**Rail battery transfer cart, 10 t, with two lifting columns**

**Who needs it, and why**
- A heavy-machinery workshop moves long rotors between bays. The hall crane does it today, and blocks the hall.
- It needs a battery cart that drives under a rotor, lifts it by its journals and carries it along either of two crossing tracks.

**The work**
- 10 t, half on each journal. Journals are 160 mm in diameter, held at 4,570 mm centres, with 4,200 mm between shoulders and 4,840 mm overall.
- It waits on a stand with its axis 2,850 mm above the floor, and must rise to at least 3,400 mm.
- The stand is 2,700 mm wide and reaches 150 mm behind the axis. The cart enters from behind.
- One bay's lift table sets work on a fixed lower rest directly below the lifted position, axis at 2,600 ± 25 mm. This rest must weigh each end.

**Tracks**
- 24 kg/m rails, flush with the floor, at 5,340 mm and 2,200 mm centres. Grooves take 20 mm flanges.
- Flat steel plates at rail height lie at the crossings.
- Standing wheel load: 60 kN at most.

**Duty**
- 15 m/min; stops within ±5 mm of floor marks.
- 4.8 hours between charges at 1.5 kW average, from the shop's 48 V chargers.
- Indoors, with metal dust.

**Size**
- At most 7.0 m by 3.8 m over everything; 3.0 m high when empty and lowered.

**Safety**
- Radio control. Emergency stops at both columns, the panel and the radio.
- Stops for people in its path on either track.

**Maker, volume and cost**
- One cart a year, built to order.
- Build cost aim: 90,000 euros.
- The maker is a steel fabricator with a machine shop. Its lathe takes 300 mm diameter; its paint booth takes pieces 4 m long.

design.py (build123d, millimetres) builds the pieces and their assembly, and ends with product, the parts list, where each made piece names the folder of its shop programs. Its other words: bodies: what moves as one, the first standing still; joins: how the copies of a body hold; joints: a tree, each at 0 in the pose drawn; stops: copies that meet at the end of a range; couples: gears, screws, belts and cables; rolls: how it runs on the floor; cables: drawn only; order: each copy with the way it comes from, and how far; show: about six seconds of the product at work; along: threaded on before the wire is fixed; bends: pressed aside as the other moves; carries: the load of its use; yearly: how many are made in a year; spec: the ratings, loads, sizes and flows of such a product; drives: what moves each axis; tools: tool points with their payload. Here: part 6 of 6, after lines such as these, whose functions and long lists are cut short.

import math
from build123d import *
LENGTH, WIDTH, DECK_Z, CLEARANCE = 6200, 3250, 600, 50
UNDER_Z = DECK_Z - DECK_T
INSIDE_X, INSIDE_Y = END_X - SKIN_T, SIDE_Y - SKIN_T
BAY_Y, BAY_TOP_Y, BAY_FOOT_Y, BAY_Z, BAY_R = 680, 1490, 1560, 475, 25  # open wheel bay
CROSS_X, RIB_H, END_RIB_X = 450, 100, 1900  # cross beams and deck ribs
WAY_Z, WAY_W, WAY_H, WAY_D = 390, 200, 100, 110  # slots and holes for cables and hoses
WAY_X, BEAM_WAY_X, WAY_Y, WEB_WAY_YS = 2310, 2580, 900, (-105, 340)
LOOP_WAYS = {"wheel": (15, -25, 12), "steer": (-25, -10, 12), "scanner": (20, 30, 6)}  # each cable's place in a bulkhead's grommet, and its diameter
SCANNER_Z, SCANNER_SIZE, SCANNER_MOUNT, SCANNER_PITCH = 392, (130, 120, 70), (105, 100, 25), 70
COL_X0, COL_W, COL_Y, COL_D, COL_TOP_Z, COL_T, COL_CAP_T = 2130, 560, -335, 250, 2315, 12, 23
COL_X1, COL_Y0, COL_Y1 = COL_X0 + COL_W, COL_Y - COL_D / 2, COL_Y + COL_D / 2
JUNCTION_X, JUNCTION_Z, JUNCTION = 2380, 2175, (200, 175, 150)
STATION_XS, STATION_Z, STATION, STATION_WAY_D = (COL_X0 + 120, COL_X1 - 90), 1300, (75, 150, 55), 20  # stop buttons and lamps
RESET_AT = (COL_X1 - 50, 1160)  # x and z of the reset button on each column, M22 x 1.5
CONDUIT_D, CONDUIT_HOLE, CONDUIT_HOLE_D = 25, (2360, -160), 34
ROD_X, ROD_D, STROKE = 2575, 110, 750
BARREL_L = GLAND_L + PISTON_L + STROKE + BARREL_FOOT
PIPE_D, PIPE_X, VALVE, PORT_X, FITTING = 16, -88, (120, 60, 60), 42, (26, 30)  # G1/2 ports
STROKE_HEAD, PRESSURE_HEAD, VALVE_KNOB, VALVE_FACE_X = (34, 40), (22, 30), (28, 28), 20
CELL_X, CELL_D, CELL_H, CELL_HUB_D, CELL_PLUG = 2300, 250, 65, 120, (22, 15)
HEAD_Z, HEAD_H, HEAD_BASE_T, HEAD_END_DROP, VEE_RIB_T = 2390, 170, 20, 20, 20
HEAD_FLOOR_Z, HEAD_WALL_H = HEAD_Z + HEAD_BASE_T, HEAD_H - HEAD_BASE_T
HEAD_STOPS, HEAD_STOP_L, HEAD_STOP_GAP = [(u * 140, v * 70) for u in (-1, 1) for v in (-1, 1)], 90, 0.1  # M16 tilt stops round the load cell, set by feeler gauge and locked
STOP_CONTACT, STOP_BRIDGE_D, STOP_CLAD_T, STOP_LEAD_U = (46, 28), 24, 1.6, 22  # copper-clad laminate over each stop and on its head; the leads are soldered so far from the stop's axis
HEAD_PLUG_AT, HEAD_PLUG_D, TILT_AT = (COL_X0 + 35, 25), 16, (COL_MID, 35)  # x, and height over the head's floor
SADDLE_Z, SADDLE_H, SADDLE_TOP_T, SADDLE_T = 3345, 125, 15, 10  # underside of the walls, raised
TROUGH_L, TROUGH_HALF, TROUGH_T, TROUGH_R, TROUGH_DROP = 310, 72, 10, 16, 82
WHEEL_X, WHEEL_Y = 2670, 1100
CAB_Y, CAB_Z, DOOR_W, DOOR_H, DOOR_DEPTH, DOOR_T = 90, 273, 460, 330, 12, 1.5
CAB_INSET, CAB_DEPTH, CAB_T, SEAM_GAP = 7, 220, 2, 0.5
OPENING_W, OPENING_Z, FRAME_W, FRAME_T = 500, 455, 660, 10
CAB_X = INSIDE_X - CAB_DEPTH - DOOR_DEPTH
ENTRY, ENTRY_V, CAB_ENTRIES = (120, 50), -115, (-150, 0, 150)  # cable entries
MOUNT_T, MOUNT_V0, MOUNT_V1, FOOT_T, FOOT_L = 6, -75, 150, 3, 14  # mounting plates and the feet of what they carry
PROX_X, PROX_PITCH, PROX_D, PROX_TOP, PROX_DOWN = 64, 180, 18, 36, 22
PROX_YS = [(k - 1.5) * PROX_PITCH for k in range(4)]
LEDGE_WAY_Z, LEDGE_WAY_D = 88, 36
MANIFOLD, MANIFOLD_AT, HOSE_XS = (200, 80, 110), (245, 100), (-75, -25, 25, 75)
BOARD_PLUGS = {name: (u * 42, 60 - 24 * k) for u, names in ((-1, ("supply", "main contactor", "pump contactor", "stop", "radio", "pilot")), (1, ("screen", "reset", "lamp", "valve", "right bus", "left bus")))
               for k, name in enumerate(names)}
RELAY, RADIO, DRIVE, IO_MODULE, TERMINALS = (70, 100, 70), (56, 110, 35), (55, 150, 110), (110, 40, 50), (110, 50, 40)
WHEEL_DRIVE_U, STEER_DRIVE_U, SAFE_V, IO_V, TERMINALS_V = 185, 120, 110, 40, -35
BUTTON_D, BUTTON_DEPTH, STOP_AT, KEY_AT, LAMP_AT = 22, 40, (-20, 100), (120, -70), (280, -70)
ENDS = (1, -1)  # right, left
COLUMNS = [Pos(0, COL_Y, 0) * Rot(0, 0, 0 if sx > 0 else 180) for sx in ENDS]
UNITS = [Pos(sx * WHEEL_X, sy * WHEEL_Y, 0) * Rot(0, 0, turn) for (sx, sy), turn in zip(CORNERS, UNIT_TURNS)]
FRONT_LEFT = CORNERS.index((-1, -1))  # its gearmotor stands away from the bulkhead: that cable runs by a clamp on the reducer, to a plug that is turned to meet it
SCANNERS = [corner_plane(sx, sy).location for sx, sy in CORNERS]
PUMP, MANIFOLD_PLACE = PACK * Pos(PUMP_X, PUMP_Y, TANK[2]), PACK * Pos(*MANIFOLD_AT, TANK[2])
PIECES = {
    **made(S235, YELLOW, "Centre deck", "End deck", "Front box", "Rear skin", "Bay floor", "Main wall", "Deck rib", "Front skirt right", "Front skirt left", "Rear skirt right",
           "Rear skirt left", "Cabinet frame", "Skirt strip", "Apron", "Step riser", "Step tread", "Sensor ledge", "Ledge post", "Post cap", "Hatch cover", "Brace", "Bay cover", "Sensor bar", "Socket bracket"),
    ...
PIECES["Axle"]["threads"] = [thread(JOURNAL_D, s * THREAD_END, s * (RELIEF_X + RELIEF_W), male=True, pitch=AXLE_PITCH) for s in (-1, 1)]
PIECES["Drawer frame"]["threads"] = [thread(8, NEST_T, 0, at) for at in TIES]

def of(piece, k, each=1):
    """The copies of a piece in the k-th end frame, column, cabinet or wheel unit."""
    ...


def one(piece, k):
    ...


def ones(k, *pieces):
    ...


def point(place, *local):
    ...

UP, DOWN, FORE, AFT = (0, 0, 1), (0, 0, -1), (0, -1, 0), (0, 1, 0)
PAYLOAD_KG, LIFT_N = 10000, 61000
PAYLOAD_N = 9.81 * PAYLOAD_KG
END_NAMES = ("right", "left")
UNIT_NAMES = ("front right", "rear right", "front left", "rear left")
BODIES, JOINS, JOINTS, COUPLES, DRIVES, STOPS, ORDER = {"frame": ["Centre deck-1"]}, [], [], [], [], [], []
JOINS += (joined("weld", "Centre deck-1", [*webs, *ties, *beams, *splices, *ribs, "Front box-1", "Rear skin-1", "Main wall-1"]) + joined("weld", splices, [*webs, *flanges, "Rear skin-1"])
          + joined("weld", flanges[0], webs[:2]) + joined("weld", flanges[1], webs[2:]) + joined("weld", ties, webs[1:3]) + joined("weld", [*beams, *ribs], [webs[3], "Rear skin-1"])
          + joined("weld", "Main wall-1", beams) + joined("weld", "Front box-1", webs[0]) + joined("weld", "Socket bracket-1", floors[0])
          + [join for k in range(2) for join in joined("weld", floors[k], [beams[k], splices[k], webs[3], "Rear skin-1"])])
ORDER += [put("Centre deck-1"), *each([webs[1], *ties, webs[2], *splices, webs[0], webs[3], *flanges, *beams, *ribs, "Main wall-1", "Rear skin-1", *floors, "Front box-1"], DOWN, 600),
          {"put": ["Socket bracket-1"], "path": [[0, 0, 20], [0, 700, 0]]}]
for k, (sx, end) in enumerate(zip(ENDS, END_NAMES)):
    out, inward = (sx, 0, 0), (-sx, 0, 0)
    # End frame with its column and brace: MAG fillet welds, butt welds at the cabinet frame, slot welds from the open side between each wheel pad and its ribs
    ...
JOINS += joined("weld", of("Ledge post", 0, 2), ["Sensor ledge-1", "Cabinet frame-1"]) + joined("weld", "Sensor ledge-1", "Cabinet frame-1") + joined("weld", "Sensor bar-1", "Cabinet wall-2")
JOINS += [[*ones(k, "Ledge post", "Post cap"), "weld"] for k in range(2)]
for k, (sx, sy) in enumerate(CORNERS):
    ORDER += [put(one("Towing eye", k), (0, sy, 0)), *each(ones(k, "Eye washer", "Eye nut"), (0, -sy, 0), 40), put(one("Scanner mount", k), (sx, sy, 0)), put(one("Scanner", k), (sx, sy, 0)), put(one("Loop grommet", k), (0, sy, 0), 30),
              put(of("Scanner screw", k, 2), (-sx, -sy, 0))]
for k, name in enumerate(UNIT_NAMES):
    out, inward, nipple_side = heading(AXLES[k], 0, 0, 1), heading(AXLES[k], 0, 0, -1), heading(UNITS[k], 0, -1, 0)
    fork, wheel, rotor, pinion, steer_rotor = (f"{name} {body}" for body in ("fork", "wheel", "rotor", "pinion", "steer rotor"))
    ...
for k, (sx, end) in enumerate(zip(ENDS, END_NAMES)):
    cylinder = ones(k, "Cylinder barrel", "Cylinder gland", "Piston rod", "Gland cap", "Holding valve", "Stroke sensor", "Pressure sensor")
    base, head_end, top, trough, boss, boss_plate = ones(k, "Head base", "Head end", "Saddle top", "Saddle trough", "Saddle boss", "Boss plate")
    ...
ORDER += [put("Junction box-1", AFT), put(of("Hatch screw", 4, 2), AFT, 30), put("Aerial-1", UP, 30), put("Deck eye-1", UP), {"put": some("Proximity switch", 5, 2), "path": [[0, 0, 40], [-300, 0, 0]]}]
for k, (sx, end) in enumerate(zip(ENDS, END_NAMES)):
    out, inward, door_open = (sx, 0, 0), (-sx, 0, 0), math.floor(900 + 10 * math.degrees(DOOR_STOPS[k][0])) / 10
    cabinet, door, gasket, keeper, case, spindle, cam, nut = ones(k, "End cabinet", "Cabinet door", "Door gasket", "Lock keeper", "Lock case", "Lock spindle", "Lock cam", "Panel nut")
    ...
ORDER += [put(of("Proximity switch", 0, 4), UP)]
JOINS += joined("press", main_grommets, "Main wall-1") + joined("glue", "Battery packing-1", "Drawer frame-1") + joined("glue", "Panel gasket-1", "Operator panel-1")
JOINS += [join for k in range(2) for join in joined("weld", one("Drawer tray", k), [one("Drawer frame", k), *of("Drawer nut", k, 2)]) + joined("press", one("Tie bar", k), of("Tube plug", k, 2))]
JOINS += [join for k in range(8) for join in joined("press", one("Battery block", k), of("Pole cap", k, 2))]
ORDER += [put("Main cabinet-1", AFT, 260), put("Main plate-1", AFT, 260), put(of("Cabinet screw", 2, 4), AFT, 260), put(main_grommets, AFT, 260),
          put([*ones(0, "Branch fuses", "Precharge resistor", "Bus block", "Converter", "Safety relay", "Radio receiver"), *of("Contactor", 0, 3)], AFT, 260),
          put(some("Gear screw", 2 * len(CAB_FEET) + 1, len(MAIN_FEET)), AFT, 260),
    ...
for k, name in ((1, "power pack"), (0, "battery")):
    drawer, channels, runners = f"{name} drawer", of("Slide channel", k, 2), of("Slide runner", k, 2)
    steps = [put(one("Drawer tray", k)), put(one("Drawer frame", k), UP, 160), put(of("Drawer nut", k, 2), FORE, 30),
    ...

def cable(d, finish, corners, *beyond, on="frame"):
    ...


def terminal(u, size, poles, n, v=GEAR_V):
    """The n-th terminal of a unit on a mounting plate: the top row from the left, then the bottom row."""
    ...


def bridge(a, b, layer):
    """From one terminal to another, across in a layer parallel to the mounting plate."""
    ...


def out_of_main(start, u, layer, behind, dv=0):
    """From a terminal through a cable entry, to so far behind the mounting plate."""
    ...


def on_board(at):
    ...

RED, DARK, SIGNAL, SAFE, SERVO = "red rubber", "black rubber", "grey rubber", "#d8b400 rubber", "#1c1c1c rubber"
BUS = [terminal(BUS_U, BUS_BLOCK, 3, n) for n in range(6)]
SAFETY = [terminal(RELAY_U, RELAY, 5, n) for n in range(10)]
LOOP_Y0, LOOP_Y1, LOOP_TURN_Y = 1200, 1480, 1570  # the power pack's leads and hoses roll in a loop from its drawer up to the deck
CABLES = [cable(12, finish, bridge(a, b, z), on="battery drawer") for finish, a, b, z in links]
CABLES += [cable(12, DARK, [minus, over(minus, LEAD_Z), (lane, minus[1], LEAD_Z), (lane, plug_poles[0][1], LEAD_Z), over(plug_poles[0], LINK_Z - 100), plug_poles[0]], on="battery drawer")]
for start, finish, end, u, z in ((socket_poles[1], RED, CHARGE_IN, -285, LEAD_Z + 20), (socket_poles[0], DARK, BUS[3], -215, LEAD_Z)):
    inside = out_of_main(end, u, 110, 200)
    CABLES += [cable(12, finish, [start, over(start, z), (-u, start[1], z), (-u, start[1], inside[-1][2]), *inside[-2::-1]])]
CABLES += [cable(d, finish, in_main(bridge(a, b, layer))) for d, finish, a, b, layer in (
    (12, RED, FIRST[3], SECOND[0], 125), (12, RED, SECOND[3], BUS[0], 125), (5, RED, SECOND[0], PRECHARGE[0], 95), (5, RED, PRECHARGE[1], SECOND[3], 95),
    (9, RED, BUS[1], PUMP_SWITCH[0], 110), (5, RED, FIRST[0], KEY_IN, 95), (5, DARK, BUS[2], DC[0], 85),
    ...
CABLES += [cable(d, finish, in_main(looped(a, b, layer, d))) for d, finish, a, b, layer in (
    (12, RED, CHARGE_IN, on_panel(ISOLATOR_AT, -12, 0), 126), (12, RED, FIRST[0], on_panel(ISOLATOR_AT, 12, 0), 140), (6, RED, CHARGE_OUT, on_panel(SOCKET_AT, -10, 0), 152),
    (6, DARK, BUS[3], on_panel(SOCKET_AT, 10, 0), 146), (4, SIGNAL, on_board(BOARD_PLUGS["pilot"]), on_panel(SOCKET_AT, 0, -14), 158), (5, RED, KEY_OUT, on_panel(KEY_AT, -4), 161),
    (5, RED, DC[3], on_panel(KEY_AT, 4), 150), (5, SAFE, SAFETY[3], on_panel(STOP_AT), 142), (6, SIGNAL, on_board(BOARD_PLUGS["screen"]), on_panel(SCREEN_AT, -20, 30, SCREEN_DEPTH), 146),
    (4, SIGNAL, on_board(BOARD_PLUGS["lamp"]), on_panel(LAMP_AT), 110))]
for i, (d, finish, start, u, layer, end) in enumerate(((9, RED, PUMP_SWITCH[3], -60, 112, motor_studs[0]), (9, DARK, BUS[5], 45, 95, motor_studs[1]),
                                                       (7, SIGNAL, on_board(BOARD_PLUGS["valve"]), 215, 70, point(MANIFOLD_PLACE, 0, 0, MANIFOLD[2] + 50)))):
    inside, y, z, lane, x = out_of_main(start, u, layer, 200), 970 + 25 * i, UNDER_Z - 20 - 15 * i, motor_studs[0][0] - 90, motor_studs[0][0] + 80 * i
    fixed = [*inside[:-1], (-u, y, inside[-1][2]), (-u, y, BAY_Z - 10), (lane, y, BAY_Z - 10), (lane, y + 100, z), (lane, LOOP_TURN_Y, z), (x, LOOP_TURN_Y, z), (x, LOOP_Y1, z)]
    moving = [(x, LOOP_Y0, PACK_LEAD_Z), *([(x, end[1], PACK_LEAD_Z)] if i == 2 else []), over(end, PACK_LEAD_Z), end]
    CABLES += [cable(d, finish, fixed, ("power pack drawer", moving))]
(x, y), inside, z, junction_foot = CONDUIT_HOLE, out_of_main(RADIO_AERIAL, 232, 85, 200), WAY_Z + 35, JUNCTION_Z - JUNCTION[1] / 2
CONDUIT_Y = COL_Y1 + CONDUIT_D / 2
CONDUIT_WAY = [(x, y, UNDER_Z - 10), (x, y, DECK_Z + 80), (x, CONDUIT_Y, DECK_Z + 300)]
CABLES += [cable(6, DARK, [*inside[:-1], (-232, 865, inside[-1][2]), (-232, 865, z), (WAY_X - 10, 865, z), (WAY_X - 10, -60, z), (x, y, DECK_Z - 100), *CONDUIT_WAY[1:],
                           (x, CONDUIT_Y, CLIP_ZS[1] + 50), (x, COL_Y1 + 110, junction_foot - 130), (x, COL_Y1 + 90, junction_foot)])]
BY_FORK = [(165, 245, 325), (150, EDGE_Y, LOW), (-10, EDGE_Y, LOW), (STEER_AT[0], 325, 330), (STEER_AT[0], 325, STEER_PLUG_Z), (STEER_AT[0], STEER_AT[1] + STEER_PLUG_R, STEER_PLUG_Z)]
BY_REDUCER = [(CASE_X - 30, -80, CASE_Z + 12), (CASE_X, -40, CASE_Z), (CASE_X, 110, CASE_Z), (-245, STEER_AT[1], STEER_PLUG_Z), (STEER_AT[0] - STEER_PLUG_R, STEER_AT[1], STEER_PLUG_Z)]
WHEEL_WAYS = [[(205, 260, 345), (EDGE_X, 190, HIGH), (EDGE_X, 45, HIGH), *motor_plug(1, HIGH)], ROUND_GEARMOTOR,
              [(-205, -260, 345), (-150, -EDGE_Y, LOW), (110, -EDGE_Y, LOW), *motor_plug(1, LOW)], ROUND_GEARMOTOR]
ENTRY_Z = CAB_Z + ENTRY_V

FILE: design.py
for k, sx in enumerate(ENDS):
    sided = lambda corners: [(sx * x, y, z) for x, y, z in corners]
    in_cabinet = lambda corners: sided([(CAB_X + CAB_T + MOUNT_T + w, CAB_Y + u, CAB_Z + v) for u, v, w in corners])
    leaving = lambda start, u, layer, dv=0: in_cabinet(bridge(start, (u, ENTRY_V + dv, 0), layer))[:-1]
    feed = [terminal(0, TERMINALS, 4, n, TERMINALS_V) for n in range(8)]
    module = [terminal(0, IO_MODULE, 6, n, IO_V) for n in range(12)]
    safe = [terminal(0, IO_MODULE, 5, n, SAFE_V) for n in range(10)]
    drives = [(u, [terminal(u, DRIVE, 2, n) for n in range(4)]) for u in (-WHEEL_DRIVE_U, -STEER_DRIVE_U, STEER_DRIVE_U, WHEEL_DRIVE_U)]
    # Supply, bus and safety cable, from the main cabinet through the cross beam, the splice and the rear girder
    for d, finish, start, u, layer, y, z, x, end, end_u, end_layer in (
            (18, DARK, BUS[4], (-120, 110)[k], 128, 930, 410, WAY_X + 70, feed[1], 35, 128),
            (8, SIGNAL, on_board(BOARD_PLUGS[f"{END_NAMES[k]} bus"]), (250, 285)[k], 60, 900, 370, WAY_X + 40, module[8], 12, 105),
            (10, SAFE, SAFETY[7 + k], (70, 88)[k], 120, 885, 400, WAY_X + 15, safe[7], -8, 140)):
        inside, web_y = out_of_main(start, u, layer, 200), WEB_WAY_YS[1]
        CABLES += [cable(d, finish, [*inside[:-1], (-u, y, ENTRY_Z), (-u, y, z), *sided([(x, y, z), (x, web_y, z), (BEAM_WAY_X + 50, web_y, z), (BEAM_WAY_X + 90, CAB_Y + end_u, ENTRY_Z)]), *leaving(end, end_u, end_layer)[::-1]])]
    CABLES += [cable(8, DARK, in_cabinet(bridge(feed[4 + i], posts[i > 1], 160))) for i, (u, posts) in enumerate(drives)]
    CABLES += [cable(5, SIGNAL, in_cabinet(bridge(a, b, layer))) for a, b, layer in ((module[0], drives[1][1][1], 145), (drives[1][1][1], drives[0][1][1], 148), (module[5], drives[2][1][0], 145), (drives[2][1][0], drives[3][1][0], 148))]
    # Safe torque off, from drive to drive; the scanners' warning fields to the input module, and the choice of field back to them
    CABLES += [cable(4, SAFE, in_cabinet(bridge(a, b, layer))) for a, b, layer in ((safe[0], drives[1][1][3], 152), (drives[1][1][3], drives[0][1][2], 140), (safe[4], drives[2][1][2], 152),
                                                                                    (drives[2][1][2], drives[3][1][3], 140), (safe[8], module[11], 80), (safe[3], module[4], 90))]
    for i, sy in enumerate((-1, 1)):
        n = 2 * k + i
        unit, fork = UNITS[n], f"{UNIT_NAMES[n]} fork"
        on_unit = lambda corners: [point(unit, *corner) for corner in corners]
        # Motor cables: gripped in the bulkhead's grommet, then in a free loop to a clamp on the fork; the loop is at its longest with the wheel as drawn.
        # One that comes to its clamp from the far side of the steering axis is first tied along the bulkhead, to that side.
        for drive_u, (du, dv, d), way, tied in ((WHEEL_DRIVE_U, LOOP_WAYS["wheel"], WHEEL_WAYS[n], sx == sy),
                                                (STEER_DRIVE_U, LOOP_WAYS["steer"], BY_REDUCER if n == FRONT_LEFT else BY_FORK, sx == sy == 1)):
            x, z = BEAM_WAY_X + du, WAY_Z + dv
            last = 2 * WHEEL_X - x if tied else x
            ties = [(x + 80, 50, z + 60), (last + 70, 50, z + 60), (last + 70, 55, z - 45)] if tied else []
            hang = [(along_x, sy * (BAY_Y + off), height) for along_x, off, height in ((x, 50, z), *ties, (last - 25 * sx * sy, 75, z - 45))]
            start = terminal(sy * drive_u, DRIVE, 2, 2 + ((drive_u == STEER_DRIVE_U) == (sy > 0)))
            y = CAB_Y + start[0]
            CABLES += [cable(d, SERVO, [*leaving(start, start[0], 175), *sided([(x + 120, y, ENTRY_Z), (x, y, z), *hang])], (fork, on_unit(way)))]
        # Scanner: along the bulkhead and the skirt, under the wheel pad
        scanner, x, z, u = SCANNERS[n], BEAM_WAY_X + LOOP_WAYS["scanner"][0], WAY_Z + LOOP_WAYS["scanner"][1], sy * (CAB_ENTRIES[2] - 42)
        CABLES += [cable(6, SAFE, [*leaving(safe[5 + 4 * i], u, 100), *sided([(x + 100, CAB_Y + u, ENTRY_Z), (x, CAB_Y + u, z), (x, sy * (BAY_Y + 30), z), (INSIDE_X - 15, sy * (BAY_Y + 30), z), (INSIDE_X - 15, sy * BAY_TOP_Y - sy * 120, z)]),
                                     point(scanner, 0, 0, -110), point(scanner, 0, 0, SCANNER_MOUNT[2])])]
    # Stroke sensor, pressure sensor, the stations' stop contacts, their lamps, and the reset button: down inside the column
    foot, inner_y = COL_TOP_Z - BARREL_L - VALVE[2], COL_Y1 - COL_T - 25
    gauge = (ROD_X + sx * VALVE_FACE_X, COL_Y + VALVE[1] / 2 + PRESSURE_HEAD[1], foot + VALVE[2] / 2)
    riser = lambda dx, x, y: [(ROD_X + dx, COL_Y, DECK_Z + 20), (x, y, DECK_Z + 180)]
    station = lambda x, z: [(x, inner_y, z), (x, COL_Y1, z)]
    to_station = lambda dx, x, dz: [*riser(dx, x, inner_y), (x, inner_y, STATION_Z - 80), *station(STATION_XS[1] + 4, STATION_Z + dz)]
    for finish, start, u, layer, dx, way in (
            (SIGNAL, module[7], -15, 90, 0, [(ROD_X, COL_Y, foot - STROKE_HEAD[1])]),
            (SIGNAL, module[6], -26, 98, 12, [(ROD_X + 12, COL_Y, DECK_Z + 40), (gauge[0], inner_y, foot - 100), (gauge[0], inner_y, gauge[2]), gauge]),
            (SAFE, safe[6], 0, 112, 24, to_station(24, COL_X1 - 33, -4)),
            (SIGNAL, module[10], 12, 120, 33, to_station(33, COL_X1 - 24, 4)),
            (SAFE, safe[2], 22, 150, 42, [*riser(42, RESET_AT[0], COL_Y + 55), (RESET_AT[0], COL_Y + 55, RESET_AT[1]), (RESET_AT[0], COL_Y1 - BUTTON_DEPTH, RESET_AT[1])])):
        x, z = BEAM_WAY_X - 5 + dx, WAY_Z + 30
        CABLES += [cable(6, finish, [*leaving(start, u, layer, 12), *sided([(x + 100, CAB_Y + u, ENTRY_Z + 12), (x, CAB_Y + u, z), (ROD_X + dx, COL_Y, z), *way])])]
    CABLES += [cable(6, finish, sided([*station(STATION_XS[1] - 4, STATION_Z + dz)[::-1], *station(STATION_XS[0], STATION_Z + dz)])) for finish, dz in ((SAFE, -4), (SIGNAL, 4))]
    # Load cell, stop contacts and tilt switch: in a conduit down the column's rear face, on the right by way of the junction box
    cell, (x, y), z = (CELL_X, COL_Y + CELL_D / 2 + CELL_PLUG[1], COL_TOP_Z + CELL_H / 2 + 8), CONDUIT_HOLE, WAY_Z + 20
    tilt = (TILT_AT[0], COL_Y1 + 30, HEAD_FLOOR_Z + TILT_AT[1])
    # The contacts are linked over the load cell's rim, just under the head block
    touch = [(CELL_X + u - math.copysign(STOP_LEAD_U, u), COL_Y + v, HEAD_Z - STOP_CLAD_T - 2) for u, v in HEAD_STOPS]
    CABLES += [cable(4, DARK, sided([touch[a], touch[b]])) for a, b in ((0, 1), (1, 3), (3, 2))]
    lead = [*leaving(module[9], -38, 115), *sided([(BEAM_WAY_X + 120, CAB_Y - 38, ENTRY_Z), (BEAM_WAY_X + 40, WEB_WAY_YS[0], z), (x, WEB_WAY_YS[0], z), (x, y, DECK_Z - 80), *CONDUIT_WAY[1:]])]
    CABLES += [cable(CONDUIT_D, DARK, sided([*CONDUIT_WAY, (x, CONDUIT_Y, junction_foot)]))]
    if sx > 0:
        CABLES += [cable(12, DARK, [*lead, (x, CONDUIT_Y, junction_foot)])]
        CABLES += [cable(d, DARK, [at, (at[0], COL_Y1 + reach, at[2]), (at[0], COL_Y1 + reach, JUNCTION_Z + JUNCTION[1] / 2)]) for d, at, reach in ((8, cell, 60), (5, tilt, 85), (4, touch[3], 40))]
    else:
        CABLES += [cable(d, DARK, [*start, *sided([(x, CONDUIT_Y, junction_foot + 30), (at[0], COL_Y1 + reach, COL_TOP_Z - 60), (at[0], COL_Y1 + reach, at[2]), at])])
                   for d, start, at, reach in ((8, lead, cell, 60), (5, lead, tilt, 85), (4, lead, touch[3], 40))]
    # Two oil hoses, 3/8 inch, from the valve block round the bay, through both girders and up the column to the holding valve
    for i, v in enumerate((-1, 1)):
        n = 2 * (sx > 0) + i
        port, x, y, z = point(MANIFOLD_PLACE, HOSE_XS[n], -MANIFOLD[1] / 2 - FITTING[1], MANIFOLD[2] / 2), WAY_X - 30 + v * 12, 830 + v * 15, WAY_Z - 15
        lane, top = -CROSS_X - 25, UNDER_Z - 20 - 22 * n
        rising = [(x, COL_Y + v * 16, z), (x, COL_Y + v * 16, DECK_Z + 70), (ROD_X + v * PORT_X, COL_Y + 25 * i, foot - 180 - 60 * i), (ROD_X + v * PORT_X, COL_Y, foot - 90), (ROD_X + v * PORT_X, COL_Y, foot - FITTING[1])]
        fixed = [*sided([*rising[::-1], (x, y, z)]), (lane - 40, y, z), (lane, y + 130, top), (lane, LOOP_TURN_Y, top), (port[0], LOOP_TURN_Y, top), (port[0], LOOP_Y1, top)]
        CABLES += [cable(16, DARK, fixed, ("power pack drawer", [(port[0], LOOP_Y0, port[2]), port]))]
    # Proximity switches: under the cabinet, and in through its middle entry
    x, ys = (INSIDE_X + FRAME_T + PROX_X, PROX_YS) if sx > 0 else (CAB_X + PROX_X, PROX_YS[1:3])
    for i, y in enumerate(ys):
        lane, plug = (i - (len(ys) - 1) / 2) * 6, CAB_Y + y - math.copysign(20, y)
        approach = plug - math.copysign(30, y)
        under = [(CAB_X + 50, CAB_Y + lane, LEDGE_WAY_Z), (INSIDE_X - 30, approach, LEDGE_WAY_Z), (x, approach, LEDGE_WAY_Z)] if sx > 0 else [(x, CAB_Y + lane, LEDGE_WAY_Z)]
        CABLES += [cable(5, DARK, [*leaving(module[1 + i % 3], lane, 85, -14), *sided([(CAB_X - 60, CAB_Y + lane, ENTRY_Z - 14), (CAB_X - 60, CAB_Y + lane, LEDGE_WAY_Z), *under, (x, plug, LEDGE_WAY_Z)])])]

LIFTS, STEERING = [f"{end} lift" for end in END_NAMES], [f"{name} steer" for name in UNIT_NAMES]
SADDLE_POINTS = [point(column, COL_X0 + TROUGH_L / 2, 0, SADDLE_Z + SADDLE_H - TROUGH_DROP + 2 * TROUGH_T) for column in COLUMNS]

product = {
    "name": "Rail battery transfer cart, 10 t, with two lifting columns",
    "yearly": 1,  # built to order for one workshop
    "pieces": PIECES, "bodies": BODIES, "joins": JOINS, "joints": JOINTS, "stops": STOPS, "couples": COUPLES, "drives": DRIVES, "cables": CABLES, "order": ORDER,
    "bends": [ones(k, "Door gasket", "End cabinet") for k in range(2)],
    # It also rolls along x once the wheels are turned, and on the track it runs 20 lower, on its treads
    "rolls": {"along": [0, 1, 0], "wheels": [[f"{name} wheel", one("Wheel", k)] for k, name in enumerate(UNIT_NAMES)]},
    "tools": [{"on": one("Saddle trough", k), "at": at, "payload_kg": PAYLOAD_KG / 2} for k, at in enumerate(SADDLE_POINTS)],
    "carries": [{"on": of("Saddle trough", 0, 2), "newtons": PAYLOAD_N}, {"on": of("Vee liner", 0, 4), "newtons": PAYLOAD_N}],
    "show": [{"move": dict.fromkeys(LIFTS, -STROKE), "seconds": 1.2}, {"move": {"roll": -900}, "seconds": 1.2}, {"move": dict.fromkeys(LIFTS, 0), "seconds": 1.2},
             {"move": {"roll": 0}, "seconds": 1.2}, {"move": dict.fromkeys(STEERING, 90), "seconds": 1.2}, {"move": dict.fromkeys(STEERING, 0), "seconds": 0.8}],
    "spec": {"size": [None, None, SADDLE_Z + SADDLE_H], "volts": 48, "watts": 1500, "run_hours": 4.8,
             "work": [{"drive": lift, "by": "fluid", "out": lift, "travel": STROKE, "newtons": PAYLOAD_N / 2, "rated": LIFT_N} for lift in LIFTS],
             "loads": [{"on": one("Saddle trough", k), "newtons": PAYLOAD_N / 2, "way": DOWN, "at": at} for k, at in enumerate(SADDLE_POINTS)],
             "grams": 6500000},
}
